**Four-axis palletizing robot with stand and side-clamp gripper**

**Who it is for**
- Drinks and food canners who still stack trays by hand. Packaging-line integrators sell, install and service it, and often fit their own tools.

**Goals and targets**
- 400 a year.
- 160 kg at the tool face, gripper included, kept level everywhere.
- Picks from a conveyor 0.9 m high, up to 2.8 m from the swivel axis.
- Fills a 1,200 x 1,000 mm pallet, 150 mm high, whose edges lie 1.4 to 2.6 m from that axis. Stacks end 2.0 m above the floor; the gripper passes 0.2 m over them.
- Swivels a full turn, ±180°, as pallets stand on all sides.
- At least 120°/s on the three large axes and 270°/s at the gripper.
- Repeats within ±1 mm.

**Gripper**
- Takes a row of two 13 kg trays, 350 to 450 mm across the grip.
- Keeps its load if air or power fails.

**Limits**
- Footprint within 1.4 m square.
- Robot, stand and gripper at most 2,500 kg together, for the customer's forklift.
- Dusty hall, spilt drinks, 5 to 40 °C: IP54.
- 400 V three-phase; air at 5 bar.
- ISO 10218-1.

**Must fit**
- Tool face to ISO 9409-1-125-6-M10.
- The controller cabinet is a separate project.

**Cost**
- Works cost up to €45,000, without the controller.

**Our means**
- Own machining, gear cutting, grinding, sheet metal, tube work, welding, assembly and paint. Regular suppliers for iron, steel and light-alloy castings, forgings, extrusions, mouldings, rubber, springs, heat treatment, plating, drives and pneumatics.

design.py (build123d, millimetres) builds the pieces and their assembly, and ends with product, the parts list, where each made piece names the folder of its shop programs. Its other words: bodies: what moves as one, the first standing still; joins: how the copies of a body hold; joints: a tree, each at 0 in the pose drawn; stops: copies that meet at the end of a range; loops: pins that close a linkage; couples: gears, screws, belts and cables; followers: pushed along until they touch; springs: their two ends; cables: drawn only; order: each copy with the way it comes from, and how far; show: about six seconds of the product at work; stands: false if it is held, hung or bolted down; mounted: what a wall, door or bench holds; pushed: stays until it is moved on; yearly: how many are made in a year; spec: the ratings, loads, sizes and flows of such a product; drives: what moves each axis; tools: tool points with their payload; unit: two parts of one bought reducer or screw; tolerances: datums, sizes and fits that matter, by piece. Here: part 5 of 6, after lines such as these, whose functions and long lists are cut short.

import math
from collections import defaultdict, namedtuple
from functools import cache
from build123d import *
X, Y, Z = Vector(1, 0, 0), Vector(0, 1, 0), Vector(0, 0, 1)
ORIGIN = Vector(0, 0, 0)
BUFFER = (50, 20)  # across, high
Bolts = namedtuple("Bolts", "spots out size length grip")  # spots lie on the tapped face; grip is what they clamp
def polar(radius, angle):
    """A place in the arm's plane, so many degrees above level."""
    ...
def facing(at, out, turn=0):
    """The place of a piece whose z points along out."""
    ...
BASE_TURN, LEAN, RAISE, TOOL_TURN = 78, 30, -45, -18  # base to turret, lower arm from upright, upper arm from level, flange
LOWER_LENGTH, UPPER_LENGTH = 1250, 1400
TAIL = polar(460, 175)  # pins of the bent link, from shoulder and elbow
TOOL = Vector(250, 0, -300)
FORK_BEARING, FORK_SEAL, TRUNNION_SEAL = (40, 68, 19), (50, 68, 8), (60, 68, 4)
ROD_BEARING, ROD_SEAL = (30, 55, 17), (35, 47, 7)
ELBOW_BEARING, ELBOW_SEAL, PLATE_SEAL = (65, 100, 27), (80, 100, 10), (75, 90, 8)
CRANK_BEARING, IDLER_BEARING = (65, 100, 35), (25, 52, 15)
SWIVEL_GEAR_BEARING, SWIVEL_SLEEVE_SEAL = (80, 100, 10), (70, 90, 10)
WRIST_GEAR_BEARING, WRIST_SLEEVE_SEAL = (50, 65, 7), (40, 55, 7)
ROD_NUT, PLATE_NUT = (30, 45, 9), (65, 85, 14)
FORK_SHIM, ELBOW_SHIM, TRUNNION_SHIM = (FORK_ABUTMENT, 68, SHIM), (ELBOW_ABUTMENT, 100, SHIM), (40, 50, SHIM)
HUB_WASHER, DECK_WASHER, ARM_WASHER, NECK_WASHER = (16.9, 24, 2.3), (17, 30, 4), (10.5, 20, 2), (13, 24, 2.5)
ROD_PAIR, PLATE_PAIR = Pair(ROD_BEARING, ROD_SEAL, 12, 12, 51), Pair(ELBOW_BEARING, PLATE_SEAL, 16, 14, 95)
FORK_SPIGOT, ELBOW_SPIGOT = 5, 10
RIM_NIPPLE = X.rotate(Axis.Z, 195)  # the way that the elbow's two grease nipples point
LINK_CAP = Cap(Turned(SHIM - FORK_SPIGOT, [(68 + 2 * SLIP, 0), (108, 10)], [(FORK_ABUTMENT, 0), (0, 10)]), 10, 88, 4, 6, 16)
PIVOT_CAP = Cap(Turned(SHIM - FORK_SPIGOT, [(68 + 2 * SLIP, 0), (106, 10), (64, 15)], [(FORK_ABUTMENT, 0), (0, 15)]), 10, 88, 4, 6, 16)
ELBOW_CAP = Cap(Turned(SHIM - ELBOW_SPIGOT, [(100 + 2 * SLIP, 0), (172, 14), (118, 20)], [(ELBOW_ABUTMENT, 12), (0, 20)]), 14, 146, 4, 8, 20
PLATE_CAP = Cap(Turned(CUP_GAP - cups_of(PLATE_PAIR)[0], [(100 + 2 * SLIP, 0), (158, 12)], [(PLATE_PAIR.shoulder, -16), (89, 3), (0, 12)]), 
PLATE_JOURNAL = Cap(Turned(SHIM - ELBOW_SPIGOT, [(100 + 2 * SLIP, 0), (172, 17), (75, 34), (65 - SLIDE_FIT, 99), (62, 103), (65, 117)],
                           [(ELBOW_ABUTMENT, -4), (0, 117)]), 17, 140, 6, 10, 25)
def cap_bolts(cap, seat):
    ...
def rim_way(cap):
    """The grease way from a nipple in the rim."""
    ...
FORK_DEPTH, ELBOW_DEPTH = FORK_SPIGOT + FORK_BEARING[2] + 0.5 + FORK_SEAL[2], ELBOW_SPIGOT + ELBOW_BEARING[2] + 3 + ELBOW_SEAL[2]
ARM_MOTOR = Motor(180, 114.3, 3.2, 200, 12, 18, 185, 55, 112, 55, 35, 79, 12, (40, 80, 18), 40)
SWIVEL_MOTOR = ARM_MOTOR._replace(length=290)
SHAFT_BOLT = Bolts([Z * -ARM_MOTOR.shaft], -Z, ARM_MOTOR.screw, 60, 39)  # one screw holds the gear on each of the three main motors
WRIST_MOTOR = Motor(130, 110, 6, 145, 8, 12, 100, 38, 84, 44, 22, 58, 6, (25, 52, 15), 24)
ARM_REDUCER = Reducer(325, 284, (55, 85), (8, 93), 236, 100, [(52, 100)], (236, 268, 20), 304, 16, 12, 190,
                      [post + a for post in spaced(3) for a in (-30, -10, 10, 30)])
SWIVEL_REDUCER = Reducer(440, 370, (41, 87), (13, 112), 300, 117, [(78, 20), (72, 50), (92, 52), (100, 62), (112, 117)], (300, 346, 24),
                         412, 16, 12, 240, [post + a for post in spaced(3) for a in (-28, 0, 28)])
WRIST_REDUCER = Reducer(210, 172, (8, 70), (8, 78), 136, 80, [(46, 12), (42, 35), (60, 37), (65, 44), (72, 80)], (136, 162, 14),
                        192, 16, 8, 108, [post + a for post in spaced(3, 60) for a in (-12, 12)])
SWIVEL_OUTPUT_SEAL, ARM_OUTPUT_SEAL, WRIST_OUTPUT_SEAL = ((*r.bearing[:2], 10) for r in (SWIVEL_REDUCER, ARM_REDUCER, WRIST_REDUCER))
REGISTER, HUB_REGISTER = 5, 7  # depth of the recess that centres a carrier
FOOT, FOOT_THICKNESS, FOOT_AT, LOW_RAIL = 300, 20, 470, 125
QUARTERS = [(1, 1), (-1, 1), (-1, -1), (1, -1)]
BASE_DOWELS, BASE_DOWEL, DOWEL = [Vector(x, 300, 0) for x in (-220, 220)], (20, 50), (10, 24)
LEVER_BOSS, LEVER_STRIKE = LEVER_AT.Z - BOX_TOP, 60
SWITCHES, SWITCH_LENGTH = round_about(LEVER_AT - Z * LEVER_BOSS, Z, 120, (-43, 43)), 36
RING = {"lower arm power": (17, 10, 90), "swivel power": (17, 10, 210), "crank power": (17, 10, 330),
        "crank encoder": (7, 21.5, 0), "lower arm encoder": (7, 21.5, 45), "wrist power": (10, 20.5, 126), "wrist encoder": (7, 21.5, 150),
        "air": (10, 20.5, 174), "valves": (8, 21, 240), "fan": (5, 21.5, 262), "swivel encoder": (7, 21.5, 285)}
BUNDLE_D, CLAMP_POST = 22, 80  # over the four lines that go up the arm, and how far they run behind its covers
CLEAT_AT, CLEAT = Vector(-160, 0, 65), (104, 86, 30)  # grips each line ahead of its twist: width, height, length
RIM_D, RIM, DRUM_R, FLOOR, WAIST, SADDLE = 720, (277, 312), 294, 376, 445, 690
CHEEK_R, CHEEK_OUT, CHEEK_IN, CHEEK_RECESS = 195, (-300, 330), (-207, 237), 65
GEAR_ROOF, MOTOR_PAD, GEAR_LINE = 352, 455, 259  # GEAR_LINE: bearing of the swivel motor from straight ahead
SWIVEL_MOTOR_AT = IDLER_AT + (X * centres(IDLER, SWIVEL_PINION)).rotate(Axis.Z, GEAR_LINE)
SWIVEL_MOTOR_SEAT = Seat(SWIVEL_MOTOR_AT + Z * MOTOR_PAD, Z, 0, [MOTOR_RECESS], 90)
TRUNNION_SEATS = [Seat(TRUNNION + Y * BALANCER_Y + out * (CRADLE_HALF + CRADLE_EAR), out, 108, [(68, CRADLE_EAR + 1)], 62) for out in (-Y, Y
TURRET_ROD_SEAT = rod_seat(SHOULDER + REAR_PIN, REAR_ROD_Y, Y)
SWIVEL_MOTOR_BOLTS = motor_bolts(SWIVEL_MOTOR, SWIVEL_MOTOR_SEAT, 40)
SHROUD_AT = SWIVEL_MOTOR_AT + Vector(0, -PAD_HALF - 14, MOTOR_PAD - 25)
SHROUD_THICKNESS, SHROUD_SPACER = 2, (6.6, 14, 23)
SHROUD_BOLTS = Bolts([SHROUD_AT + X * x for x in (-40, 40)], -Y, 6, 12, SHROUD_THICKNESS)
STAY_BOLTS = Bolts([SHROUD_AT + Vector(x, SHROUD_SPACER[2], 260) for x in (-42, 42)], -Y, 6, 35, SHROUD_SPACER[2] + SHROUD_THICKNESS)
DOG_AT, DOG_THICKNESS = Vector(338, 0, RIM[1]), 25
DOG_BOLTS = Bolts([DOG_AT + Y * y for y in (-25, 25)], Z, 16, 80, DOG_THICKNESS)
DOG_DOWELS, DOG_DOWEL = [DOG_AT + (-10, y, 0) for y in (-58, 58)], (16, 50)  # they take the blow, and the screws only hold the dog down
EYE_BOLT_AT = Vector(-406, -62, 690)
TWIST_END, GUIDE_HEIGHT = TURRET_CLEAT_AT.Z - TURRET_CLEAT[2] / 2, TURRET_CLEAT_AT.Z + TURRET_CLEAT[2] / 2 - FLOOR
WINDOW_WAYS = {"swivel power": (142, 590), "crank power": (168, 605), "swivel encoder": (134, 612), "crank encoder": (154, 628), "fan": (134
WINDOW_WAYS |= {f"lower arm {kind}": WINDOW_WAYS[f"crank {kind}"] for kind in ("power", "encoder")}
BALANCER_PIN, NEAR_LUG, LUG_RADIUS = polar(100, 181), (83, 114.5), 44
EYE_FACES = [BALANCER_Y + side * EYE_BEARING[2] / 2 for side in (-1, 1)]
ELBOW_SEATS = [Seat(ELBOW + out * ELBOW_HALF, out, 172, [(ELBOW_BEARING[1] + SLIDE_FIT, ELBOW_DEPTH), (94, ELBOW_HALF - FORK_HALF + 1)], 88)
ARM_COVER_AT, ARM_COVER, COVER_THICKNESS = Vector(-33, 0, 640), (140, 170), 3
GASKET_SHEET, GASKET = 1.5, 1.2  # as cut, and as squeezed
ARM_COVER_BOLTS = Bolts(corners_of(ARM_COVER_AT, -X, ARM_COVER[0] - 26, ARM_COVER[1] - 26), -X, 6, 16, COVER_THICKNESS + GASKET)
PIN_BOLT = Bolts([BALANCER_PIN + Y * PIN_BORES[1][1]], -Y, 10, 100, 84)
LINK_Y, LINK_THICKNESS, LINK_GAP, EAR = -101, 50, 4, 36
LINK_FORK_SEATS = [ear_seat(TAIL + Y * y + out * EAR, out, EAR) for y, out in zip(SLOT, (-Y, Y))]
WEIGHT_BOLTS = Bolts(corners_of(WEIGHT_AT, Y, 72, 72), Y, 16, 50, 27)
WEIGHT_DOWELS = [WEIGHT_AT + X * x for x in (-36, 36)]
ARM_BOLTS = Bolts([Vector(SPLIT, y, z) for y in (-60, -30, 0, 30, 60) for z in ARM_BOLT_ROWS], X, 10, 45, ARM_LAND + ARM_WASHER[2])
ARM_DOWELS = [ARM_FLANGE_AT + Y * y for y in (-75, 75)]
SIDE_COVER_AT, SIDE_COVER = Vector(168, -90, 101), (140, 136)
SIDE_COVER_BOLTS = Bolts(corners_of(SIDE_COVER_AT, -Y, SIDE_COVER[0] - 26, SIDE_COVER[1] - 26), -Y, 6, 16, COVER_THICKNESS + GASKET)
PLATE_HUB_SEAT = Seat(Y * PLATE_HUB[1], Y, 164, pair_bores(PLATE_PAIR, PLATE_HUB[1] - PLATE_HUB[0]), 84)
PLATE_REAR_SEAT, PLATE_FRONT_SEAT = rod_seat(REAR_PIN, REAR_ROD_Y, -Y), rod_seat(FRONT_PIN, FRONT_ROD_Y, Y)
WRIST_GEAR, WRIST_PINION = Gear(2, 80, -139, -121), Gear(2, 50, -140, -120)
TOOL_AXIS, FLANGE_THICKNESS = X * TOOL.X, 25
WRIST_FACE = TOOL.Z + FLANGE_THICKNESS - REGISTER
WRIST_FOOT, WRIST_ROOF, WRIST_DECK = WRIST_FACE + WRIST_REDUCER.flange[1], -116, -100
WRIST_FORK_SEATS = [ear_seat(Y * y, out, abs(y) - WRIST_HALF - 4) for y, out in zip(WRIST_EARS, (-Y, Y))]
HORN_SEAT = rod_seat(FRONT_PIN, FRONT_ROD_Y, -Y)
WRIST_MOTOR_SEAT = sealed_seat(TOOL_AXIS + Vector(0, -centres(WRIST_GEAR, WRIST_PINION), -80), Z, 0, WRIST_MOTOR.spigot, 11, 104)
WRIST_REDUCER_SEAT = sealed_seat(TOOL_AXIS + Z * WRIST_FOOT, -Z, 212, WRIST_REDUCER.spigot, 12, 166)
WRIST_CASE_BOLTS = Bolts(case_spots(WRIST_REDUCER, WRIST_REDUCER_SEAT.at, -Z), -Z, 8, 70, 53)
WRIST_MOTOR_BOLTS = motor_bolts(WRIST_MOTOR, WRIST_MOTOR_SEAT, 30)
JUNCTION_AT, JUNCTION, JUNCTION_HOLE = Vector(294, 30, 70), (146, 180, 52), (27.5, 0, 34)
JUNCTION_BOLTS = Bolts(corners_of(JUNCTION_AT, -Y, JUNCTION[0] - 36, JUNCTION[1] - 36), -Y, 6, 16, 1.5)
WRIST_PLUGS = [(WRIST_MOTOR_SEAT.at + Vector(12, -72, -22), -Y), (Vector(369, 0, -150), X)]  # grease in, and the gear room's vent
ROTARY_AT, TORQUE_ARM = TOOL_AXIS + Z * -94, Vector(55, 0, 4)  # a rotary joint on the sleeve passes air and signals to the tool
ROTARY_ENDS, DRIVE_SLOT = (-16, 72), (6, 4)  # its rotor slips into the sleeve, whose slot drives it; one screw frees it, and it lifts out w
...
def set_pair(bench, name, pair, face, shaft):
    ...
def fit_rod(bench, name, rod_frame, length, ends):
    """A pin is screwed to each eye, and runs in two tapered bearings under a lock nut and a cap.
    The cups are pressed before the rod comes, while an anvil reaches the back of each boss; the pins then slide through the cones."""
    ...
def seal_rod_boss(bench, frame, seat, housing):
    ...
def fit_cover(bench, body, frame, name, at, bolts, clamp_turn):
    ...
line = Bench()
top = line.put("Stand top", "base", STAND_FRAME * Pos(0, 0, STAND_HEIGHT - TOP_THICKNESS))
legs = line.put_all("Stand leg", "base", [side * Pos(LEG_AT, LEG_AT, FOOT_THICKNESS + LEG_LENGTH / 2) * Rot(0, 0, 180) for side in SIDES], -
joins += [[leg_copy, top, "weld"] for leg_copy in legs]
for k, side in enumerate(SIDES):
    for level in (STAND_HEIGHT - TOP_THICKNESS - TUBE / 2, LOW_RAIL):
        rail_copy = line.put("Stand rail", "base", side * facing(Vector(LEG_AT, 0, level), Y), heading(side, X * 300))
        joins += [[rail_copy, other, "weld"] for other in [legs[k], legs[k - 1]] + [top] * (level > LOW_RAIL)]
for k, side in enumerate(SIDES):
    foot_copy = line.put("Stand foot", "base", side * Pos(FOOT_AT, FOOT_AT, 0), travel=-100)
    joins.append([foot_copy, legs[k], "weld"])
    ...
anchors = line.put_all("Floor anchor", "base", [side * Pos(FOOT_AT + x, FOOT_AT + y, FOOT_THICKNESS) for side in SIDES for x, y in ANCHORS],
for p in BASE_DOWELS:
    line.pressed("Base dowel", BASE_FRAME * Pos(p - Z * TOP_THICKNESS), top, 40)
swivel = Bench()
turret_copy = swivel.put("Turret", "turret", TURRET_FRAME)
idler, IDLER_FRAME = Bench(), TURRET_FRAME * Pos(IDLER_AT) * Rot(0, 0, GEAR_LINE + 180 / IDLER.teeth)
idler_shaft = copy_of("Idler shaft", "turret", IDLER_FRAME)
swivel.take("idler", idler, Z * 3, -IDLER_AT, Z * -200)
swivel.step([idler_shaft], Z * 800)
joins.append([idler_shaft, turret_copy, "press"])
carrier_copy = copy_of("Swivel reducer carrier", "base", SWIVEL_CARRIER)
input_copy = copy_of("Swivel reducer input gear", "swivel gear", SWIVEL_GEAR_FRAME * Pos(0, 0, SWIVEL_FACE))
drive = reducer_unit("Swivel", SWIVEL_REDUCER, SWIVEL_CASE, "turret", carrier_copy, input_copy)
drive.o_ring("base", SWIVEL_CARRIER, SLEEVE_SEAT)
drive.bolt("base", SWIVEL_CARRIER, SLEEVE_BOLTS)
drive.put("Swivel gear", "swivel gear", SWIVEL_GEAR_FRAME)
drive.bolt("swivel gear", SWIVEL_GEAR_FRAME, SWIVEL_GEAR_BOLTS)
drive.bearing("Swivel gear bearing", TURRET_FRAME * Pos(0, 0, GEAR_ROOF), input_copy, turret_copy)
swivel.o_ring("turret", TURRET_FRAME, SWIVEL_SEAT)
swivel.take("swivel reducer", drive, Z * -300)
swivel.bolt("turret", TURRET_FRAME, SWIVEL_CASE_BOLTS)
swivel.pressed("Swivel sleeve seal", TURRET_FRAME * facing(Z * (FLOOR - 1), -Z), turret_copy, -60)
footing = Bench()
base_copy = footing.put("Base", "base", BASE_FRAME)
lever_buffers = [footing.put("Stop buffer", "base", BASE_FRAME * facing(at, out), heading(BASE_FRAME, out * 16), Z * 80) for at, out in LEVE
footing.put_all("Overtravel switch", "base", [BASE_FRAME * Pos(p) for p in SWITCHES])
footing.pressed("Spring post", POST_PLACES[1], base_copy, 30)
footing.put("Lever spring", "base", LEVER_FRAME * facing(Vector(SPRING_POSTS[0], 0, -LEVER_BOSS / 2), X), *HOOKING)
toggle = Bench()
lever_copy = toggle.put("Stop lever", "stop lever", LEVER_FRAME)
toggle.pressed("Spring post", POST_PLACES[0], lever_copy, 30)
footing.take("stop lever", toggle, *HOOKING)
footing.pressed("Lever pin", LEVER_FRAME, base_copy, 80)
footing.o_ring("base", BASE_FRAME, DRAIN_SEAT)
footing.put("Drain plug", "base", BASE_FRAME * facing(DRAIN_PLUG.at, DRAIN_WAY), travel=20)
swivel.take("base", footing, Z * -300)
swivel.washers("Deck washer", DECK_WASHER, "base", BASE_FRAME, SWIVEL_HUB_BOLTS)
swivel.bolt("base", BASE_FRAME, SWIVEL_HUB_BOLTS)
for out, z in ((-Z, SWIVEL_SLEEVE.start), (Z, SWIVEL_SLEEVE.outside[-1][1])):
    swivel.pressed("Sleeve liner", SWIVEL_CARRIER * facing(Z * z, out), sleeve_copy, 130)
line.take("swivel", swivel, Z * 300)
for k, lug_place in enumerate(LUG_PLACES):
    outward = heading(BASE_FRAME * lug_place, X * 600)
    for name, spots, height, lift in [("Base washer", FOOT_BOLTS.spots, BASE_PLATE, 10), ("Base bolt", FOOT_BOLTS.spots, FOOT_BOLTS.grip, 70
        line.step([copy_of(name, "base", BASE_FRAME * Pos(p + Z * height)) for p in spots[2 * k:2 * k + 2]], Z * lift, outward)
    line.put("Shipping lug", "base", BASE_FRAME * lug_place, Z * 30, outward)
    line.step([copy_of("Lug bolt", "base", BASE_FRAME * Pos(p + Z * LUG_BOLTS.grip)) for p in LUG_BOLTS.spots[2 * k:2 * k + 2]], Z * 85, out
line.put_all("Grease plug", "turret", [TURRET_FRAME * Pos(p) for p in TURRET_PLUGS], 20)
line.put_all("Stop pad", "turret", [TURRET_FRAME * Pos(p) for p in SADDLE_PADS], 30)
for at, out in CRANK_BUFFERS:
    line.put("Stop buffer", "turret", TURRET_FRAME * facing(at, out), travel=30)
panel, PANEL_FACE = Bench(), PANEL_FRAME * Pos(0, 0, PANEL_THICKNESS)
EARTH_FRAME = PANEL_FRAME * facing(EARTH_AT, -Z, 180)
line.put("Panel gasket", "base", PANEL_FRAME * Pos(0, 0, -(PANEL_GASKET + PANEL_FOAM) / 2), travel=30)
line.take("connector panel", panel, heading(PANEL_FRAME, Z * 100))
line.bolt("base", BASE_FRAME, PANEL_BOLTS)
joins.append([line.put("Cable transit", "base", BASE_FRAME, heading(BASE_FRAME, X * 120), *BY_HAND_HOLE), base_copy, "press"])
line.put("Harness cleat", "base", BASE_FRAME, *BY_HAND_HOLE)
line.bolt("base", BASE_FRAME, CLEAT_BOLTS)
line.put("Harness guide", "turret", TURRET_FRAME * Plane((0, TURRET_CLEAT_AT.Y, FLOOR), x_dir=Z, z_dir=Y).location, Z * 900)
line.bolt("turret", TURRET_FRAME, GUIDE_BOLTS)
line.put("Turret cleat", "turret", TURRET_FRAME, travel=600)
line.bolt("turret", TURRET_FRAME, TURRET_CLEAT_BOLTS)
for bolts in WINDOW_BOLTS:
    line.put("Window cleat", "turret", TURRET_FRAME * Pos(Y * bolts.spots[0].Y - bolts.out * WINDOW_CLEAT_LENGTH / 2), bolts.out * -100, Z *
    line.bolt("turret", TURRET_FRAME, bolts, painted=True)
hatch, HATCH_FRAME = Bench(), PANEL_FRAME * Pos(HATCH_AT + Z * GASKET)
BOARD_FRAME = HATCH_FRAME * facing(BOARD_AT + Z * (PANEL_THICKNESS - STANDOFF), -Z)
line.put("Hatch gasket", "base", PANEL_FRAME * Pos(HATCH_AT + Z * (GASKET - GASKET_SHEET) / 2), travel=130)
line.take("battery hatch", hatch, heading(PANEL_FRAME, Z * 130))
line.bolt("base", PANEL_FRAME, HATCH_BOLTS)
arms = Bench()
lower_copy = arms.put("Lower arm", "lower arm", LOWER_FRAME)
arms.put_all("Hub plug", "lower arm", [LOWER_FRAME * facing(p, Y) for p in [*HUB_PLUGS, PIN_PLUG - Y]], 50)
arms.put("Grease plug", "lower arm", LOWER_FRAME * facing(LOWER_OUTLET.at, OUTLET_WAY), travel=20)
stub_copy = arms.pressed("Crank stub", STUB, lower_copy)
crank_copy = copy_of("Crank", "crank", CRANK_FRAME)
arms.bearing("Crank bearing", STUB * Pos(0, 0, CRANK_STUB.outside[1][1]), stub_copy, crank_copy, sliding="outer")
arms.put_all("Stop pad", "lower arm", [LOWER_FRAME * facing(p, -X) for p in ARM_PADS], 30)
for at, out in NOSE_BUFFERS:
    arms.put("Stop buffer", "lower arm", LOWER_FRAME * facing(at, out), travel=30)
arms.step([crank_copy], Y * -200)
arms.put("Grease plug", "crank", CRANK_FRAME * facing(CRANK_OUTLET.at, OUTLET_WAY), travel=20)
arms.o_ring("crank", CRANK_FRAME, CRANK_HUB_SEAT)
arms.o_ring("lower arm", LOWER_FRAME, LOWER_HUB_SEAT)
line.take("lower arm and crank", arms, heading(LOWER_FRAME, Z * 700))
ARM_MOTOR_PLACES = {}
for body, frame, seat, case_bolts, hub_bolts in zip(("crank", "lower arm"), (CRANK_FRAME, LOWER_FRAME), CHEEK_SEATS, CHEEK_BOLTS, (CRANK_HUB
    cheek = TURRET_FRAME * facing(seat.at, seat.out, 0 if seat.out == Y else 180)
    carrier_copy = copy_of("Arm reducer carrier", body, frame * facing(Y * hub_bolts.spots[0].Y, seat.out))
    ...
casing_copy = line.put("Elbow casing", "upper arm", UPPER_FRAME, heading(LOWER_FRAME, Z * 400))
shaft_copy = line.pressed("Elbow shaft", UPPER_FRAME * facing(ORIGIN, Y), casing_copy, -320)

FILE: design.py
ELBOW_FACES = [LOWER_FRAME * facing(seat.at, seat.out) for seat in ELBOW_SEATS]
for place in ELBOW_FACES:
    seal_pivot(line, "Elbow seal", place, ELBOW_DEPTH - ELBOW_SEAL[2], lower_copy)
    line.bearing("Elbow bearing", place * Pos(0, 0, -ELBOW_SPIGOT - ELBOW_BEARING[2]), shaft_copy, lower_copy, sliding="outer")
    line.put("Elbow shim", "lower arm", place * Pos(0, 0, -ELBOW_SPIGOT), travel=20)
close_seat(line, "lower arm", LOWER_FRAME, ELBOW_SEATS[0], "Elbow cap", ELBOW_CAP, None)
journal_copy = line.put("Plate journal", "lower arm", ELBOW_FACES[1])
line.bolt("lower arm", LOWER_FRAME, cap_bolts(PLATE_JOURNAL, ELBOW_SEATS[1]))
for place, elbow_cap in zip(ELBOW_FACES, (ELBOW_CAP, PLATE_JOURNAL)):
    line.put("Grease nipple", "lower arm", place * facing(rim_way(elbow_cap).at, RIM_NIPPLE), travel=15)
levelling, HUB_FACE_PLACE = Bench(), PLATE_FRAME * facing(PLATE_HUB_SEAT.at, Y)
plate_copy = levelling.put("Elbow plate", "elbow plate", PLATE_FRAME)
seal_pivot(levelling, "Plate seal", HUB_FACE_PLACE, 88, plate_copy)
for seat in (PLATE_REAR_SEAT, PLATE_FRONT_SEAT):
    seal_rod_boss(levelling, PLATE_FRAME, seat, plate_copy)
line.take("elbow plate", levelling, Y * 200)
fit_pair(line, "Plate", "Elbow bearing", PLATE_PAIR, HUB_FACE_PLACE, journal_copy, plate_copy)
set_pair(line, "Plate", PLATE_PAIR, HUB_FACE_PLACE, journal_copy)
close_seat(line, "elbow plate", PLATE_FRAME, PLATE_HUB_SEAT, "Plate cap", PLATE_CAP)
for name, p in zip(DOWEL_PAIR, ARM_DOWELS):
    line.pressed(name, UPPER_FRAME * facing(p - X * 12, X), casing_copy, 30)
upper_copy = line.put("Upper arm", "upper arm", UPPER_FRAME, heading(UPPER_FRAME, X * 100))
line.washers("Arm washer", ARM_WASHER, "upper arm", UPPER_FRAME, ARM_BOLTS)
line.bolt("upper arm", UPPER_FRAME, ARM_BOLTS, painted=True)

# The bent link closes the drive parallelogram.
link_copy = line.put("Bent link", "link", LINK_FRAME, heading(CRANK_FRAME, TAIL))
for frame, housing in ((CRANK_FRAME, crank_copy), (UPPER_FRAME, casing_copy)):
    pin_copy = line.pressed("Link pin", frame * facing(TAIL + Y * LINK_Y, Y), link_copy, -160)
    for seat in LINK_FORK_SEATS:
        close_ear(line, frame, seat, pin_copy, housing, "Link cap", LINK_CAP)
for name, p in zip(DOWEL_PAIR, WEIGHT_DOWELS):
    line.pressed(name, CRANK_FRAME * facing(p + Y * 12, -Y), crank_copy, 30)
line.put("Counterweight", "crank", CRANK_FRAME, Y * -200)
line.bolt("crank", CRANK_FRAME, WEIGHT_BOLTS)

# Axis 4 is built on the bench.
wrist = Bench()
wrist_copy = wrist.put("Wrist body", "wrist", WRIST_FRAME)
WRIST_GEAR_FRAME, CARRIER_PLACE = WRIST_FRAME * Pos(TOOL_AXIS) * Rot(0, 0, -90), TOOL_FRAME * Pos(0, 0, FLANGE_THICKNESS - REGISTER)
carrier_copy = copy_of("Wrist reducer carrier", "flange", CARRIER_PLACE)
input_copy = copy_of("Wrist reducer input gear", "wrist gear", WRIST_GEAR_FRAME * Pos(0, 0, WRIST_FACE))
drive = reducer_unit("Wrist", WRIST_REDUCER, WRIST_GEAR_FRAME * Pos(0, 0, WRIST_FACE), "wrist", carrier_copy, input_copy)
drive.pressed("Wrist sleeve", CARRIER_PLACE, carrier_copy, -200)
drive.put("Wrist gear", "wrist gear", WRIST_GEAR_FRAME)
drive.bolt("wrist gear", WRIST_GEAR_FRAME, WRIST_GEAR_BOLTS)
drive.bearing("Wrist gear bearing", WRIST_GEAR_FRAME * Pos(0, 0, WRIST_ROOF), input_copy, wrist_copy)
wrist.o_ring("wrist", WRIST_FRAME, WRIST_REDUCER_SEAT)
wrist.take("wrist reducer", drive, Z * -200)
wrist.bolt("wrist", WRIST_FRAME, WRIST_CASE_BOLTS)
wrist.pressed("Wrist sleeve seal", WRIST_GEAR_FRAME * facing(Z * (WRIST_DECK - 1), -Z), wrist_copy, -40)
outlet = Bench()
flange_copy = outlet.put("Tool flange", "flange", TOOL_FRAME)
outlet.o_ring("flange", TOOL_FRAME, FLANGE_DRAIN)
outlet.put("Flange plug", "flange", TOOL_FRAME * facing(FLANGE_OUTLET.at, FLANGE_WAY), travel=15)
wrist.take("tool flange", outlet, Z * -50)
wrist.bolt("flange", TOOL_FRAME, FLANGE_BOLTS)
wrist.step([copy_of("Rotary joint stator", "wrist", WRIST_FRAME * Pos(ROTARY_AT)),
            copy_of("Rotary joint rotor", "flange", WRIST_FRAME * Pos(ROTARY_AT) * Rot(0, 0, TOOL_TURN))], Z * 300)
wrist.bolt("wrist", WRIST_FRAME, ROTARY_BOLT)
junction, WALL = Bench(), JUNCTION_SHEET.thickness
JUNCTION_WAY = JUNCTION_AT + Y * (WALL + JUNCTION_HOLE[0])
cover_copy = junction.put("Junction cover", "wrist", WRIST_FRAME * facing(JUNCTION_AT - Y * WALL, Y))
for out in (-X, X):
    joins.append([junction.put("Wrist grommet", "wrist", WRIST_FRAME * facing(JUNCTION_WAY + out * (JUNCTION[0] / 2 - WALL), out), travel=30), cover_copy, "snap"])
wrist.take("junction cover", junction, Y * -300)
wrist.bolt("wrist", WRIST_FRAME, JUNCTION_BOLTS)
WRIST_MOTOR_PLACE = WRIST_FRAME * facing(WRIST_MOTOR_SEAT.at, Z, -90)
PINION_FRAME = WRIST_FRAME * Pos(WRIST_MOTOR_SEAT.at.X, WRIST_MOTOR_SEAT.at.Y) * Rot(0, 0, 90 + 180 / WRIST_PINION.teeth)
unit = motor_unit("Wrist motor", WRIST_MOTOR, WRIST_MOTOR_PLACE, "wrist", "flange rotor", PINION_FRAME * Pos(0, 0, WRIST_MOTOR_SEAT.at.Z))
unit.put("Wrist pinion", "flange rotor", PINION_FRAME, travel=-60)
unit.put("Pinion washer", "flange rotor", PINION_FRAME * facing(Z * WRIST_PINION.z0, -Z))
unit.bolt("flange rotor", PINION_FRAME, Bolts([Z * WRIST_PINION.z0], -Z, 6, 16, 3))
wrist.o_ring("wrist", WRIST_FRAME, WRIST_MOTOR_SEAT)
wrist.take("wrist motor", unit, Z * 200)
wrist.bolt("wrist", WRIST_FRAME, WRIST_MOTOR_BOLTS)
plug_in(wrist, WRIST_MOTOR, WRIST_MOTOR_PLACE, "wrist")
for p, out in WRIST_PLUGS:
    wrist.put("Grease plug", "wrist", WRIST_FRAME * facing(p, out), travel=30)
seal_rod_boss(wrist, WRIST_FRAME, HORN_SEAT, wrist_copy)
line.take("wrist", wrist, heading(UPPER_FRAME, X * 300))
# A block in the slot backs the near eye while the shaft is pressed.
shaft_copy = line.pressed("Wrist shaft", WRIST_FRAME * facing(ORIGIN, Y), upper_copy, -300)
for seat in WRIST_FORK_SEATS:
    close_ear(line, WRIST_FRAME, seat, shaft_copy, wrist_copy, "Pivot cap", PIVOT_CAP)

# The two rods level the wrist.
seal_rod_boss(line, TURRET_FRAME, TURRET_ROD_SEAT, turret_copy)
fit_rod(line, "Rear rod", REAR_ROD_FRAME, LOWER_LENGTH, [(TURRET_FRAME, TURRET_ROD_SEAT, turret_copy), (PLATE_FRAME, PLATE_REAR_SEAT, plate_copy)])
fit_rod(line, "Front rod", FRONT_ROD_FRAME, UPPER_LENGTH, [(PLATE_FRAME, PLATE_FRONT_SEAT, plate_copy), (WRIST_FRAME, HORN_SEAT, wrist_copy)])

# The balancer is closed in a press and laid in its cradle.
balancer, ROD_FRAME = Bench(), BALANCER_FRAME * Pos(0, 0, SEAT_FACE)
housing_copy = balancer.put("Balancer housing", "balancer", BALANCER_FRAME)
bush_copy = balancer.pressed("Balancer bush", BALANCER_FRAME * Pos(0, 0, NOSE), housing_copy)
balancer.pressed("Rod wiper", BALANCER_FRAME * Pos(0, 0, NOSE + BALANCER_BUSH.inside[1][1]), bush_copy, 20)
balancer.put("Grease nipple", "balancer", BALANCER_FRAME * facing(NOSE_NIPPLE, -X), travel=15)
trunnion_pins = [copy_of("Trunnion pin", "turret", TURRET_FRAME * facing(seat.at, seat.out)) for seat in TRUNNION_SEATS]
for seat, pin_copy in zip(TRUNNION_CUPS, trunnion_pins):
    place = BALANCER_FRAME * facing(seat.at, seat.out)
    balancer.bearing("Fork bearing", place * facing(Z * (FORK_BEARING[2] - TRUNNION_DEPTH), -Z), pin_copy, housing_copy, -40, sliding="inner")
    balancer.pressed("Trunnion seal", place * Pos(0, 0, -TRUNNION_SEAL[2]), housing_copy, 20)
balancer.put("Outer spring", "pull rod", ROD_FRAME, travel=-500)

balancer.put("Inner spring", "pull rod", ROD_FRAME * Pos(0, 0, SPRING_STEP), travel=-500)
balancer.put("Spring seat", "pull rod", ROD_FRAME, travel=-100)
balancer.put("Pull rod", "pull rod", ROD_FRAME * Pos(0, 0, -8), travel=650)
balancer.bolt("pull rod", ROD_FRAME, Bolts([Z * -8], -Z, 20, 45, 10))
EYE_FRAME = BALANCER_FRAME * Pos(0, 0, BALANCER_LINE.length)
rod_end = Bench()
eye_copy, balancer_pin = rod_end.put("Rod end eye", "pull rod", EYE_FRAME), copy_of("Balancer pin", "lower arm", LOWER_FRAME * facing(BALANCER_PIN, Y))
rod_end.bearing("Eye bearing", EYE_FRAME * facing(ROD_END_SEATS[1].at, Y), balancer_pin, eye_copy, 40, sliding="both")
rod_end.put("Rod end stud", "pull rod", EYE_FRAME * Pos(ROD_END_FLAT.at), travel=-40)
rod_end.put("Grease nipple", "pull rod", EYE_FRAME * facing(ROD_END_NIPPLE, ROD_END_WAY), travel=15)
balancer.take("rod end", rod_end, heading(EYE_FRAME, Z * 50))
balancer.put("Balancer cap", "balancer", BALANCER_FRAME, travel=-250)
balancer.bolt("balancer", BALANCER_FRAME, BARREL_BOLTS, painted=True)
line.take("balancer", balancer, Z * 60, heading(BALANCER_FRAME, Z * -900))
# The bent link sweeps close over the near pin, whose screw gives way to a nipple only for greasing.
for seat, pin_copy, grease in zip(TRUNNION_SEATS, trunnion_pins, ("Blanking screw", "Grease nipple")):
    place = TURRET_FRAME * facing(seat.at, seat.out)
    trunnion = Bench()
    trunnion.step([pin_copy], Z)
    trunnion.put("Trunnion shim", "turret", place * facing(Z * TRUNNION_SHOULDER, -Z), travel=30)
    trunnion.put(grease, "turret", place * Pos(0, 0, TRUNNION_PIN.outside[-1][1]), travel=15)
    line.take(pin_copy.lower(), trunnion, seat.out * 80)
    joins.append([pin_copy, turret_copy, "press"])
    line.bolt("turret", TURRET_FRAME, cap_bolts(PIVOT_CAP, seat), painted=True)
line.put("Eye ring", "lower arm", LOWER_FRAME * facing(BALANCER_PIN + Y * EYE_FACES[1], Y), Z * 80, X * -100 + Z * 300)
line.step([balancer_pin], Y * -105, Z * 500)
line.put("Pin screw", "lower arm", LOWER_FRAME * facing(PIN_BOLT.spots[0] - Y * PIN_BOLT.grip, -Y), Y * -120, Z * 500)
LID_PLACE = BALANCER_FRAME * facing(Z * (CAP_END - 3), -Z)
lid_copy = line.put("Balancer lid", "balancer", LID_PLACE, travel=30)
joins.append([line.put("Lid plug", "balancer", LID_PLACE, travel=30), lid_copy, "snap"])
line.bolt("balancer", BALANCER_FRAME, LID_BOLTS, painted=True)

# The swivel motor, with its shroud and fan.
SWIVEL_MOTOR_PLACE = TURRET_FRAME * facing(SWIVEL_MOTOR_SEAT.at, Z, 180)
PINION_FRAME = TURRET_FRAME * Pos(SWIVEL_MOTOR_AT) * Rot(0, 0, GEAR_LINE)
unit = motor_unit("Swivel motor", SWIVEL_MOTOR, SWIVEL_MOTOR_PLACE, "turret", "swivel rotor", PINION_FRAME * Pos(0, 0, MOTOR_PAD))
unit.put("Swivel pinion", "swivel rotor", PINION_FRAME, travel=-80)
unit.bolt("swivel rotor", PINION_FRAME * Pos(0, 0, MOTOR_PAD), SHAFT_BOLT)
line.o_ring("turret", TURRET_FRAME, SWIVEL_MOTOR_SEAT)
line.take("swivel motor", unit, Z * 160, Y * -400)
line.bolt("turret", TURRET_FRAME, SWIVEL_MOTOR_BOLTS)
shroud, SHROUD_OUTSIDE = Bench(), TURRET_FRAME * facing(SHROUD_AT, -Y)
shroud.put("Fan shroud", "turret", SHROUD_OUTSIDE * Pos(0, 0, SHROUD_THICKNESS) * Rot(0, 180, 0))
shroud.put("Cooling fan", "turret", SHROUD_OUTSIDE * Pos(FAN_AT))
shroud.bolt("turret", SHROUD_OUTSIDE, FAN_BOLTS)
shroud.put("Fan guard", "turret", SHROUD_OUTSIDE * Pos(FAN_AT + Z * FAN[1]))
shroud.bolt("turret", SHROUD_OUTSIDE, GUARD_BOLTS)
line.take("fan", shroud, Z * 20, Y * -300)
line.bolt("turret", TURRET_FRAME, SHROUD_BOLTS)
for p in STAY_BOLTS.spots[::-1]:
    line.put("Shroud spacer", "turret", TURRET_FRAME * facing(p, -Y), X * (SHROUD_AT.X - 20 - p.X), Z * 80, Y * -200)
line.bolt("turret", TURRET_FRAME, STAY_BOLTS)
plug_in(line, SWIVEL_MOTOR, SWIVEL_MOTOR_PLACE, "turret")
line.put("Swivel dog", "turret", TURRET_FRAME * Pos(DOG_AT), X * 150)
for p in DOG_DOWELS:
    line.pressed("Dog dowel", TURRET_FRAME * Pos(p + Z * (DOG_THICKNESS - DOG_DOWEL[1])), turret_copy, -65)
line.bolt("turret", TURRET_FRAME, DOG_BOLTS, painted=True)
line.put_all("Dog nut", "turret", [TURRET_FRAME * facing(Vector(p.X, p.Y, RIM[0]), -Z) for p in DOG_BOLTS.spots], 25)
line.put("Eye bolt", "turret", TURRET_FRAME * Pos(EYE_BOLT_AT), travel=35)

# The covers of both arms, each with its clamp for the harness.
fit_cover(line, "lower arm", LOWER_FRAME, "Arm", ARM_COVER_AT, ARM_COVER_BOLTS, 0)
fit_cover(line, "upper arm", UPPER_FRAME, "Side", SIDE_COVER_AT, SIDE_COVER_BOLTS, 90)

# The gripper clamps a row of trays between a fixed and a sliding paddle. It is built on the bench and goes on as one.
line.pressed("Diamond pin", TOOL_FRAME * facing(TOOL_DOWEL[0] + Z * 12, -Z), flange_copy, 30)
adapter_copy = line.put("Tool adapter", "flange", TOOL_FRAME, travel=-50)
line.bolt("flange", TOOL_FRAME, TOOL_BOLTS)
joins.append([line.put("Neck grommet", "flange", TOOL_FRAME, heading(TOOL_FRAME, NECK_WAY.out * 60)), adapter_copy, "press"])
for name, p in zip(DOWEL_PAIR, NECK_DOWELS):
    line.pressed(name, TOOL_FRAME * facing(p + Z * 12, -Z), adapter_copy, 30)
gripper = Bench()
gripper.put("Gripper deck", "flange", TOOL_FRAME * Pos(0, 0, BEAM_TOP))
gripper.put("Valve box", "flange", TOOL_FRAME * Pos(VALVE_AT))
gripper.bolt("flange", TOOL_FRAME, VALVE_BOLTS)
gripper.put_all("Gripper beam", "flange", [TOOL_FRAME * Pos(BEAM_AT.X, y, BEAM_MIDDLE) for y in (-BEAM_Y, BEAM_Y)], -100)
gripper.bolt("flange", TOOL_FRAME, DECK_BOLTS)
blocks = [gripper.step([copy_of(name, body, TOOL_FRAME * facing(Vector(x, y, BEAM_BOTTOM), -Z))
                        for name, body, x in (("Guide rail", "flange", RAIL_AT), ("Guide block", "paddle", CARRIAGE_AT))], Z * -60)[1] for y in (-BEAM_Y, BEAM_Y)]
for covered in (False, True):
    gripper.bolt("flange", TOOL_FRAME, RAIL_BOLTS._replace(spots=[p for p in RAIL_BOLTS.spots if (p.X == CARRIAGE_AT) == covered]))
gripper.steps[-1]["aside"] = {block: heading(TOOL_FRAME, X * BLOCK[0]) for block in blocks}
gripper.put("Gripper end plate", "flange", TOOL_FRAME * facing(Vector(BEAM_ENDS[0], 0, BEAM_MIDDLE), -X))
gripper.bolt("flange", TOOL_FRAME, BEAM_END_BOLTS[0])
jaw, FIXED_FACE = Bench(), TOOL_FRAME * facing(Vector(BEAM_ENDS[1], 0, BEAM_MIDDLE), X)
paddle_copy = jaw.put("Fixed paddle", "flange", FIXED_FACE)
joins.append([jaw.put("Grip pad", "flange", FIXED_FACE * facing(Y * (PAD_LEVEL - BEAM_MIDDLE), -Z)), paddle_copy, "glue"])
CLAMP_PLACE = FIXED_FACE * Rot(180, 0, 0)
jaw.step([copy_of("Clamp cylinder", "flange", CLAMP_PLACE), copy_of("Clamp piston", "paddle", CLAMP_PLACE)], heading(CLAMP_PLACE, Z * 50))
jaw.bolt("flange", CLAMP_PLACE, Bolts(CLAMP_RAM_HOLES[0], -Z, 8, 20, FIXED_THICKNESS))
DRIVER_PLACE = TOOL_FRAME * Pos(CARRIAGE_AT, 0, CARRIAGE_TOP)
jaw.put("Driver block", "paddle", DRIVER_PLACE, heading(CLAMP_PLACE, Z * 50))
gripper.take("fixed paddle", jaw, Z * -200)
gripper.bolt("flange", TOOL_FRAME, BEAM_END_BOLTS[1])
gripper.put("Gripper carriage", "paddle", TOOL_FRAME * Pos(CARRIAGE_AT, 0, CARRIAGE_UNDER), travel=-100)
gripper.bolt("paddle", TOOL_FRAME, BLOCK_BOLTS)
jaw, MOVING_FACE = Bench(), TOOL_FRAME * facing(Vector(PADDLE_AT, 0, CARRIAGE_UNDER), -X, 180)
paddle_copy = jaw.put("Moving paddle", "paddle", MOVING_FACE)
joins.append([jaw.put("Grip pad", "paddle", MOVING_FACE * facing(Y * (PAD_LEVEL - CARRIAGE_UNDER), -Z)), paddle_copy, "glue"])
TOES = {name: TOOL_FRAME * facing(p, -Z) for name, p in zip(("near toe", "far toe"), TOE_RAMS)}
for toe, place in TOES.items():
    jaw.step([copy_of("Toe cylinder", "paddle", place), copy_of("Toe piston", toe, place)], heading(TOOL_FRAME, X * -100))
    jaw.bolt("paddle", place, TOE_RAM_BOLTS)
    jaw.put("Toe plate", toe, place * Plane((-TOE_BACK, 0, TOE_RAM.reach), x_dir=Z, z_dir=X).location, Z * -30, heading(place, X * -100))
    jaw.bolt(toe, place, TOE_BOLTS)
gripper.take("moving paddle", jaw, Z * -100)
gripper.bolt("paddle", TOOL_FRAME, PADDLE_BOLTS)
gripper.bolt("paddle", DRIVER_PLACE, DRIVER_BOLTS)
line.take("gripper", gripper, Z * -150)
line.washers("Neck washer", NECK_WASHER, "flange", TOOL_FRAME, NECK_BOLTS)
line.bolt("flange", TOOL_FRAME, NECK_BOLTS)
couplings = Bench()
clamp_copy = couplings.put("Coupling clamp", "flange", TOOL_FRAME)
for name, (at, _, length) in zip(("Lead coupling", "Air coupling"), COUPLINGS.values()):
    joins.append([couplings.put(name, "flange", TOOL_FRAME * facing(at, -X), travel=length), clamp_copy, "clamp"])
line.take("couplings", couplings, Z * 10, heading(TOOL_FRAME, Y * 300))
line.bolt("flange", TOOL_FRAME, COUPLING_BOLT)


# ================================================================ cables and hoses
def on(body, frame, *points):
    return [(body, spot(frame, p)) for p in points]


def beside(stops, offset):
    """The same way for a neighbour in the bundle."""
    points, result = [p for _, p in stops], []
    ways = [(b - a).normalized() for a, b in zip(points, points[1:])]
    for (body, point), a, b in zip(stops, ways[:1] + ways, ways + ways[-1:]):
        offset = offset - a * (offset.dot(a + b) / a.dot(a + b))
        result.append((body, point + offset))
    return result


def cable(d, stops, finish="black rubber"):
    """Straight runs with bends of more than three diameters; a corner on no body swings free."""
    points, through = [p for _, p in stops], []
    ways = [(b - a).normalized() for a, b in zip(points, points[1:])]
    for (body, point), a, b in zip(stops, ways[:1] + ways, ways + ways[-1:]):
        reach = max(3.3 * d * math.tan(math.radians(a.get_angle(b)) / 2), 2)
        if body:
            through += [[body, point - a * reach, a], [body, point + b * reach, b]] if a.get_angle(b) > 0.5 else [[body, point, a]]
    return {"d": d, "finish": finish, "through": through}


def in_box(*points):
    return on("base", PANEL_FRAME, *points)


def in_turret(*points):
    return on("turret", TURRET_FRAME, *points)


def in_wrist(*points):
    return on("wrist", WRIST_FRAME, *points)


def in_gripper(*points):
    return on("flange", TOOL_FRAME, *points)


def contact(socket, u, v):
    return in_box(socket + Vector(u, v, -14), socket + Vector(u, v, -42))


def trunk(name, height):
    """From the panel through transit and cleat, and up the swivel bore to the turret's cleat. Each line has 0.53 m or more of straight
    for its 180 degrees each way, which is 340 degrees a metre of the 360 that it is made for."""
    (start, y, z), at, radius = BOX_WAYS[name], in_ring(name), 80
    turn_up = [Vector(-radius, at.Y, CLEAT_AT.Z + radius) + polar((radius + at.X) / math.cos(math.radians(15)), angle) for angle in (-75, -45, -15)]
    return start + on("base", BASE_FRAME, (-380, y, z), in_tunnel(name, -290), *turn_up) + in_turret(at + Z * TWIST_END, at + Z * height)


def to_window(name, arch, y):
    """Over an arch above the turret's cleat, down, and out through the cleat in a cheek's window."""
    (x, z), (arch_x, arch_y, top) = WINDOW_WAYS[name], arch
    return trunk(name, top) + in_turret(arch, (arch_x, arch_y, z), (x, math.copysign(200, y), z), (x, y, z))


def to_plug(body, plug, lead=55):
    return on(body, plug, (PLUG_NOSE + lead, 0, PLUG_RISE), (PLUG_NOSE, 0, PLUG_RISE))


# The arm's bundle crosses the shoulder on its axis, lies in a loose turn round the elbow shaft and in a loop beside the wrist pivot,
# and is held by a clamp behind each cover
ARM_CLAMP, SIDE_CLAMP = ARM_COVER_AT.X - GASKET + CLAMP_POST, SIDE_COVER_AT.Y - GASKET + CLAMP_POST
ARM_WAY = (in_turret((-14, 0, 770), (-14, 0, 800), (55, -5, 872), (160, -5, 875)) + on(None, LOWER_FRAME, (0, -5, 0))
           + on("lower arm", LOWER_FRAME, (22, 0, 110), (ARM_CLAMP, 0, 240), (ARM_CLAMP, 0, 780), (4, 0, 1060), (2, 0, 1140))
           + on(None, UPPER_FRAME, (-80, 0, -70))
           + on("upper arm", UPPER_FRAME, (-80, 0, 20), (-80, 0, 101), (100, SIDE_CLAMP, 101), (230, SIDE_CLAMP, 101), (825, 0, 50), (1290, 0, 14), (1320, 0, 40), (1330, 0, 90))
           + on(None, WRIST_FRAME, (70, -90, 100), (135, -50, 84)) + in_wrist(JUNCTION_WAY - X * 154, JUNCTION_WAY - X * 62))


def up_the_arm(name, angle):
    return trunk(name, 725) + beside(ARM_WAY, (X * (BUNDLE_D - RING[name][0]) / 2).rotate(Axis.Z, angle))


def round_the_wrist(way, plug, low):
    end = way[-1][1] - WRIST_FRAME.position
    nose = spot(plug, (PLUG_NOSE, 0, PLUG_RISE)) - WRIST_FRAME.position
    return way + in_wrist((340 + end.Z, end.Y, end.Z), (340 + end.Z, end.Y - 30, low)) + to_plug("wrist", plug, nose.Z - low)


def to_rotary(way, side):
    """The tool's lines leave the bundle and end on the rotary joint."""
    port = ROTARY_AT + Y * 2 * side
    return way[:-2] + in_wrist((160, port.Y, 70 + side), (port.X, port.Y, 70 + side), port + Z * ROTARY_ENDS[1])


def from_rotary(name):
    """A tail of the rotary joint: it turns with the flange, and neither twists nor flexes."""
    side, end = TOOL_LINES[name], COUPLINGS[name][0]
    return in_gripper((5, side, ROTARY_AT.Z + ROTARY_ENDS[0] - TOOL.Z), (5, side, end.Z), (-52, side, end.Z), end + X * 12, end)


def to_valves(name, lead):
    """The tool's own line, from its coupling to the valve box."""
    at, _, length = COUPLINGS[name]
    corner = at - X * (length + lead)
    return in_gripper(at - X * length, corner, (corner.X, VALVE_AT.Y + VALVE_BOX[1] / 2, at.Z))

def ties(name):
    d = RING[name][0]
    cord = round(d / 6, 1)
    loop = [Vector(u, v) * (d + 1.1 * cord) / 2 for u, v in [(1, 0), *QUARTERS, (1, -0.02)]]
    return [cable(cord, on(body, facing(at, way), *loop), "white plastic") for body, at, way in cable(d, harness[name])["through"][:-2]
            if body == "turret" and abs(at.Y) > CHEEK_OUT[1] + 20]


def to_toe(ram, z, y):
    """Through the deck's window, round a loop that rolls between the beams, and down the paddle's back."""
    x, port = VALVE_AT.X + 60 - y, ram - Vector(TOE_RAM.square / 2, 0, z)
    return (in_gripper((x, VALVE_AT.Y + VALVE_BOX[1] / 2, -76), (x, y, -76), (x, y, -135), (-100, y, -135))
            + on("paddle", TOOL_FRAME, (-100, y, -195), (-294, y, -195), (-294, y, -255), port - X * 24, port))


SWIVEL_PLUGS, FLANGE_PLUGS = plug_places(SWIVEL_MOTOR, SWIVEL_MOTOR_PLACE), plug_places(WRIST_MOTOR, WRIST_MOTOR_PLACE)
LOWER_PLUGS, CRANK_PLUGS = (plug_places(ARM_MOTOR, ARM_MOTOR_PLACES[body]) for body in ("lower arm", "crank"))
VALVE_END, AIR = VALVE_AT.X + VALVE_BOX[0] / 2, "#202428 plastic"
# Where each line leaves the panel, and its y and z half way along the tunnel
BOX_WAYS = {
    "swivel power": (contact(POWER_SOCKET, 4, 2), -28, 88),
    "lower arm power": (contact(POWER_SOCKET, -6, -20), -8, 78),
    "crank power": (contact(POWER_SOCKET, 4, -42), -22, 44),
    "wrist power": (contact(POWER_SOCKET, -8, 22), 16, 82),
    "swivel encoder": (contact(ENCODER_SOCKET, 10, -40), -14, 66),
    "lower arm encoder": (contact(ENCODER_SOCKET, -6, -22), 34, 62),
    "crank encoder": (contact(ENCODER_SOCKET, -6, -44), 26, 48),
    "wrist encoder": (contact(ENCODER_SOCKET, -6, -4), 26, 98),
    "fan": (contact(ENCODER_SOCKET, 10, 22), -58, 116),
    "valves": (in_box(USER_SOCKET - Z * 8, USER_SOCKET - Z * 62, (50, -20, -82)), -42, 102),
    "air": (in_box(AIR_INLET - Z * 8, AIR_INLET - Z * 62, (0, -24, -78)), 4, 114),
}

# The controller stands in a cabinet of its own; its stop button opens the drives' contactors and drops the brakes.
#   400 V three-phase, from its four amplifiers, power connector (70 A), each behind its breaker:
#     axes 1 to 3, 21 A rated and 53 A peak: 17 mm cables of 4 x 6 + 2 x 1 mm2, 70 A plugs;
#     axis 4, 5.4 A rated and 14 A peak: a 10 mm cable of 4 x 1.5 + 2 x 0.5 mm2, 28 A plug.
#   Earth: power connector to a stud of its own on the panel, and one core of each motor's cable.
#   24 V brakes, 1 A each, from its brake outputs: two cores of each motor's cable.
#   5 V encoders, 0.2 A each, with their serial pairs: encoder connector, one cable a motor.
#   3.6 V backup, under 1 mA: battery, battery board, encoder connector, two cores of each encoder's cable.
#   24 V, 1 A, encoder connector: the fan, and the two overtravel switches in the stop circuit.
#   24 V, 0.3 A, user socket, and air at 5 bar, both through the rotary joint and a coupling: the gripper's valves, which keep the load if either fails.
harness = {
    "swivel power": to_window("swivel power", (104, -18, 772), -440) + in_turret((70, -425, 655)) + to_plug("turret", SWIVEL_PLUGS[0], 66),
    "lower arm power": to_window("lower arm power", (88, 94, 768), 385) + to_plug("turret", LOWER_PLUGS[0]),
    "crank power": to_window("crank power", (106, 54, 768), -355) + to_plug("turret", CRANK_PLUGS[0]),
    "wrist power": round_the_wrist(up_the_arm("wrist power", 45), FLANGE_PLUGS[0], -50),
    "swivel encoder": to_window("swivel encoder", (58, -24, 734), -405) + in_turret((60, -405, 655)) + to_plug("turret", SWIVEL_PLUGS[1], 129),
    "lower arm encoder": to_window("lower arm encoder", (74, 96, 734), 440) + to_plug("turret", LOWER_PLUGS[1]),
    "crank encoder": to_window("crank encoder", (66, -24, 734), -355) + to_plug("turret", CRANK_PLUGS[1]),
    "wrist encoder": round_the_wrist(up_the_arm("wrist encoder", 135), FLANGE_PLUGS[1], -70),
    "fan": to_window("fan", (74, -26, 740), -415) + in_turret((70, -415, 508), (SHROUD_AT.X + FAN_AT.X + FAN[0] / 2, -415, 508)),
    "valves": to_rotary(up_the_arm("valves", 315), TOOL_LINES["valves"]),
    "air": to_rotary(up_the_arm("air", 225), TOOL_LINES["air"]),
}
cables = [
    *[cable(RING[name][0], stops, AIR if name == "air" else "black rubber") for name, stops in harness.items()],
    *[cable(RING[name][0], stops, finish) for name, lead, finish in (("valves", 30, "black rubber"), ("air", 94, AIR))
      for stops in (from_rotary(name), to_valves(name, lead))],
    *[cable(3, contact(ENCODER_SOCKET, u, v) + on("base", BASE_FRAME, p - Z * drop, p - Z * SWITCH_LENGTH)) for p, u, v, drop in zip(SWITCHES, (10, 4), (38, 48), (120, 70))],
    cable(5, contact(POWER_SOCKET, 0, 44) + on("base", EARTH_FRAME, EARTH_BARREL + Z * 28, EARTH_BARREL), "#7fb030 plastic"),
    cable(4, contact(ENCODER_SOCKET, -8, 46) + in_box((-86, -6, -42), (-86, -108, -42), (-86, -108, -80), (-86, 104, -80))  # the hatch's service loop
          + on("base", BOARD_FRAME, BOARD_OUT + Z * 77, BOARD_OUT + Z * BOARD[2])),
    *[cable(1.5, on("base", HATCH_FRAME * Pos(BATTERY_AT), (28 * side, 0, -9), (38 * side, 0, -9), (38 * side, 6, -26))
            + on("base", BOARD_FRAME, BOARD_IN + Vector(1.25 * side, 0, 18), BOARD_IN + Vector(1.25 * side, 0, BOARD[2])), f"{colour} plastic")
      for side, colour in ((-1, "red"), (1, "black"))],
    *[cable(6, in_gripper((VALVE_END, y, -76), (drop, y, -76), (drop, y, BEAM_MIDDLE), (port, y, BEAM_MIDDLE), (port, -CLAMP_RAM.square / 2, BEAM_MIDDLE)), AIR)
      for y, drop, port in ((-100, 150, BEAM_ENDS[1] - 12), (-114, 125, BEAM_ENDS[1] - CLAMP_RAM.length + 12))],
    *[cable(4, to_toe(ram, z, lane + pair), AIR) for lane, ram in zip((60, 90), TOE_RAMS) for pair, z in ((0, 12), (15, TOE_RAM.length - 12))],
    *[tie for name in ("swivel power", "lower arm power", "crank power", "fan") for tie in ties(name)],
]


def placed(name, piece):
    return [place * piece for place in places[name]]


if __name__ == "__main__":
    assembly = Compound(children=[
        *placed("Stand top", make_stand_top()),  # Stand top
        *placed("Stand leg", make_stand_leg()),  # Stand leg
        *placed("Stand rail", make_stand_rail()),  # Stand rail
        *placed("Stand foot", make_stand_foot()),  # Stand foot
        *placed("Stand gusset", make_stand_gusset()),  # Stand gusset
        *placed("Floor anchor", hexagon_piece(plain(-FOOT_THICKNESS, [(20, 0), (37, 3), (20, 32)]), 30, 19)),  # Floor anchor
        *placed("Base dowel", dowel(*BASE_DOWEL)),  # Base dowel
        *placed("Turret", make_turret()),  # Turret
        *placed("Idler gear", make_idler_gear()),  # Idler gear
        *placed("Idler shaft", make_idler_shaft()),  # Idler shaft
        *placed("Idler bearing inner", ball_inner(*IDLER_BEARING)),  # Idler bearing inner
        *placed("Idler bearing outer", ball_outer(*IDLER_BEARING)),  # Idler bearing outer
        *placed("Swivel reducer carrier", reducer_carrier(SWIVEL_REDUCER, 16, SWIVEL_CARRIER_HOLES)),  # Swivel reducer carrier
        *placed("Swivel reducer input gear", swivel_input_gear()),  # Swivel reducer input gear
        *placed("Swivel reducer case", reducer_case(SWIVEL_REDUCER, sunk=13)),  # Swivel reducer case
        *placed("Swivel reducer main bearing inner", taper_cone(*SWIVEL_REDUCER.bearing)),  # Swivel reducer main bearing inner
        *placed("Swivel reducer main bearing outer", taper_cup(*SWIVEL_REDUCER.bearing)),  # Swivel reducer main bearing outer
        *placed("Swivel output seal", lip_seal(*SWIVEL_OUTPUT_SEAL)),  # Swivel output seal
        *placed("O-ring 73x2.5", o_ring(73)),  # O-ring 73x2.5
        *placed("Swivel sleeve", make_swivel_sleeve()),  # Swivel sleeve
        *placed("Screw M5x12", socket_screw(5, 12)),  # Screw M5x12
        *placed("Swivel gear", make_swivel_gear()),  # Swivel gear
        *placed("Screw M8x25", socket_screw(8, 25)),  # Screw M8x25
        *placed("Swivel gear bearing inner", ball_inner(*SWIVEL_GEAR_BEARING)),  # Swivel gear bearing inner
        *placed("Swivel gear bearing outer", ball_outer(*SWIVEL_GEAR_BEARING)),  # Swivel gear bearing outer
        *placed("O-ring 372x2.5", o_ring(372)),  # O-ring 372x2.5
        *placed("Screw M12x55", socket_screw(12, 55)),  # Screw M12x55
        *placed("Swivel sleeve seal", lip_seal(*SWIVEL_SLEEVE_SEAL)),  # Swivel sleeve seal
        *placed("Base", make_base()),  # Base
        *placed("Stop buffer", rubber_pad(*BUFFER, 10, 14)),  # Stop buffer
        *placed("Overtravel switch", hexagon_piece(plain(-SWITCH_LENGTH, [(8, LEVER_BOSS - 1)]), 13, 4)),  # Overtravel switch
        *placed("Lever pin", make_lever_pin()),  # Lever pin
        *placed("Spring post", spring_post()),  # Spring post
        *placed("Lever spring", lever_spring()),  # Lever spring
        *placed("Stop lever", make_stop_lever()),  # Stop lever
        *placed("O-ring 12x2.5", o_ring(12)),  # O-ring 12x2.5
        *placed("Drain plug", hexagon_piece(plain(-12, [(16, 0), (21, 3)]), 17, 9)),  # Drain plug
        *placed("Cable transit", cable_transit()),  # Cable transit
        *placed("Deck washer", washer(*DECK_WASHER)),  # Deck washer
        *placed("Screw M16x65", socket_screw(16, 65)),  # Screw M16x65
        *placed("Harness cleat", harness_cleat()),  # Harness cleat
        *placed("Screw M6x100", socket_screw(6, 100)),  # Screw M6x100
        *placed("Base washer", plain(0, [(37, 3)], [(21, 3)])),  # Base washer
        *placed("Base bolt", hexagon_piece(plain(-65, [(20, 0)]), 30, 12.5)),  # Base bolt
        *placed("Shipping lug", make_shipping_lug()),  # Shipping lug
        *placed("Lug bolt", hexagon_piece(plain(-80, [(16, 0)]), 24, 10)),  # Lug bolt
        *placed("Grease plug", hexagon_piece(plain(-12, [(10, 0), (18, 3)]), 13, 10)),  # Grease plug
        *placed("Harness guide", make_harness_guide()),  # Harness guide
        *placed("Screw M6x12", socket_screw(6, 12)),  # Screw M6x12
        *placed("Sleeve liner", make_sleeve_liner()),  # Sleeve liner
        *placed("Turret cleat", turret_cleat()),  # Turret cleat
        *placed("Window cleat", window_cleat()),  # Window cleat
        *placed("Painted screw M6x40", socket_screw(6, 40)),  # Painted screw M6x40
        *placed("Stop pad", rubber_pad(40, 16, 8, 11)),  # Stop pad
        *placed("Lower arm", make_lower_arm()),  # Lower arm
        *placed("Hub plug", set_screw(10, 12)),  # Hub plug
        *placed("Crank stub", make_crank_stub()),  # Crank stub
        *placed("Crank", make_crank()),  # Crank
        *placed("Crank bearing inner", ball_inner(*CRANK_BEARING)),  # Crank bearing inner
        *placed("Crank bearing outer", ball_outer(*CRANK_BEARING)),  # Crank bearing outer
        *placed("O-ring 231x2.5", o_ring(231)),  # O-ring 231x2.5
        *placed("Arm reducer carrier", reducer_carrier(ARM_REDUCER, 0, ARM_CARRIER_HOLES)),  # Arm reducer carrier
        *placed("Arm reducer case", reducer_case(ARM_REDUCER)),  # Arm reducer case
        *placed("Arm reducer main bearing inner", taper_cone(*ARM_REDUCER.bearing)),  # Arm reducer main bearing inner
        *placed("Arm reducer main bearing outer", taper_cup(*ARM_REDUCER.bearing)),  # Arm reducer main bearing outer
        *placed("Arm output seal", lip_seal(*ARM_OUTPUT_SEAL)),  # Arm output seal
        *placed("Hub washer", washer(*HUB_WASHER)),  # Hub washer
        *placed("Screw M16x110", socket_screw(16, 110)),  # Screw M16x110
        *placed("Motor plate", make_motor_plate()),  # Motor plate
        *placed("O-ring 279x2.5", o_ring(279)),  # O-ring 279x2.5
        *placed("O-ring 109x2.5", o_ring(109)),  # O-ring 109x2.5
        *placed("Painted screw M12x70", socket_screw(12, 70)),  # Painted screw M12x70
        *placed("Grease nipple", hexagon_piece(plain(-8, [(8, 0), (4.5, 7), (6.5, 11)]), 11, 4)),  # Grease nipple
        *placed("Blanking screw", set_screw(8, 8)),  # Blanking screw
        *placed("Arm motor stator", motor_stator(ARM_MOTOR)),  # Arm motor stator
        *placed("Arm motor brake", motor_brake(ARM_MOTOR)),  # Arm motor brake
        *placed("Arm motor encoder", motor_encoder(ARM_MOTOR)),  # Arm motor encoder
        *placed("Arm motor bearing", closed_bearing(*ARM_MOTOR.bearing)),  # Arm motor bearing
        *placed("Arm motor rotor", motor_rotor(ARM_MOTOR, 29)),  # Arm motor rotor
        *placed("Arm reducer input gear", arm_input_gear()),  # Arm reducer input gear
        *placed("Screw M12x60", socket_screw(12, 60)),  # Screw M12x60
        *placed("Screw M12x35", socket_screw(12, 35)),  # Screw M12x35
        *placed("Power plug", angle_plug(ARM_MOTOR.plug)),  # Power plug
        *placed("Encoder plug", angle_plug(16)),  # Encoder plug
        *placed("Elbow casing", make_elbow_casing()),  # Elbow casing
        *placed("Elbow shaft", make_elbow_shaft()),  # Elbow shaft
        *placed("Elbow seal", lip_seal(*ELBOW_SEAL)),  # Elbow seal
        *placed("Elbow bearing inner", taper_cone(*ELBOW_BEARING)),  # Elbow bearing inner
        *placed("Elbow bearing outer", taper_cup(*ELBOW_BEARING)),  # Elbow bearing outer
        *placed("Elbow shim", washer(*ELBOW_SHIM)),  # Elbow shim
        *placed("Elbow cap", make_elbow_cap()),  # Elbow cap
        *placed("Painted screw M8x20", socket_screw(8, 20)),  # Painted screw M8x20
        *placed("Plate journal", make_plate_journal()),  # Plate journal
        *placed("Screw M10x25", socket_screw(10, 25)),  # Screw M10x25
        *placed("Elbow plate", make_elbow_plate()),  # Elbow plate
        *placed("Plate seal", lip_seal(*PLATE_SEAL)),  # Plate seal

        *placed("Rod seal", lip_seal(*ROD_SEAL)),  # Rod seal
        *placed("Plate spacer", make_plate_spacer()),  # Plate spacer
        *placed("Plate lock nut", lock_nut(*PLATE_NUT)),  # Plate lock nut
        *placed("Plate cap", make_plate_cap()),  # Plate cap
        *placed("Dowel", dowel(*DOWEL)),  # Dowel
        *placed("Diamond pin", diamond_pin(*DOWEL)),  # Diamond pin
        *placed("Upper arm", make_upper_arm()),  # Upper arm
        *placed("Arm washer", washer(*ARM_WASHER)),  # Arm washer
        *placed("Painted screw M10x45", socket_screw(10, 45)),  # Painted screw M10x45
        *placed("Bent link", make_bent_link()),  # Bent link
        *placed("Link pin", make_link_pin()),  # Link pin
        *placed("Fork seal", lip_seal(*FORK_SEAL)),  # Fork seal
        *placed("Fork bearing inner", taper_cone(*FORK_BEARING)),  # Fork bearing inner
        *placed("Fork bearing outer", taper_cup(*FORK_BEARING)),  # Fork bearing outer
        *placed("Fork shim", washer(*FORK_SHIM)),  # Fork shim
        *placed("Link cap", make_link_cap()),  # Link cap
        *placed("Painted screw M6x16", socket_screw(6, 16)),  # Painted screw M6x16
        *placed("Counterweight", make_counterweight()),  # Counterweight
        *placed("Screw M16x50", socket_screw(16, 50)),  # Screw M16x50
        *placed("Wrist body", make_wrist_body()),  # Wrist body
        *placed("Wrist reducer carrier", reducer_carrier(WRIST_REDUCER, 10, WRIST_CARRIER_HOLES)),  # Wrist reducer carrier
        *placed("Wrist reducer input gear", wrist_input_gear()),  # Wrist reducer input gear
        *placed("Wrist reducer case", reducer_case(WRIST_REDUCER, sunk=9)),  # Wrist reducer case
        *placed("Wrist reducer main bearing inner", taper_cone(*WRIST_REDUCER.bearing)),  # Wrist reducer main bearing inner
        *placed("Wrist reducer main bearing outer", taper_cup(*WRIST_REDUCER.bearing)),  # Wrist reducer main bearing outer
        *placed("Wrist output seal", lip_seal(*WRIST_OUTPUT_SEAL)),  # Wrist output seal
        *placed("Wrist sleeve", make_wrist_sleeve()),  # Wrist sleeve
        *placed("Wrist gear", make_wrist_gear()),  # Wrist gear
        *placed("Screw M6x20", socket_screw(6, 20)),  # Screw M6x20
        *placed("Wrist gear bearing inner", ball_inner(*WRIST_GEAR_BEARING)),  # Wrist gear bearing inner
        *placed("Wrist gear bearing outer", ball_outer(*WRIST_GEAR_BEARING)),  # Wrist gear bearing outer
        *placed("O-ring 174x2.5", o_ring(174)),  # O-ring 174x2.5
        *placed("Screw M8x70", socket_screw(8, 70)),  # Screw M8x70
        *placed("Wrist sleeve seal", lip_seal(*WRIST_SLEEVE_SEAL)),  # Wrist sleeve seal
        *placed("Tool flange", make_tool_flange()),  # Tool flange
        *placed("O-ring 9x2.5", o_ring(9)),  # O-ring 9x2.5
        *placed("Flange plug", set_screw(6, 6)),  # Flange plug
        *placed("Rotary joint stator", rotary_stator()),  # Rotary joint stator
        *placed("Rotary joint rotor", rotary_rotor()),  # Rotary joint rotor
        *placed("Screw M6x16", socket_screw(6, 16)),  # Screw M6x16
        *placed("Junction cover", make_junction_cover()),  # Junction cover
        *placed("Wrist grommet", grommet(28, 34, 1.5)),  # Wrist grommet
        *placed("Wrist motor stator", motor_stator(WRIST_MOTOR)),  # Wrist motor stator
        *placed("Wrist motor brake", motor_brake(WRIST_MOTOR)),  # Wrist motor brake
        *placed("Wrist motor encoder", motor_encoder(WRIST_MOTOR)),  # Wrist motor encoder
        *placed("Wrist motor bearing", closed_bearing(*WRIST_MOTOR.bearing)),  # Wrist motor bearing
        *placed("Wrist motor rotor", motor_rotor(WRIST_MOTOR, 16)),  # Wrist motor rotor
        *placed("Wrist pinion", make_wrist_pinion()),  # Wrist pinion
        *placed("Pinion washer", make_pinion_washer()),  # Pinion washer
        *placed("O-ring 112x2.5", o_ring(112)),  # O-ring 112x2.5
        *placed("Screw M8x30", socket_screw(8, 30)),  # Screw M8x30
        *placed("Wrist plug", angle_plug(WRIST_MOTOR.plug)),  # Wrist plug
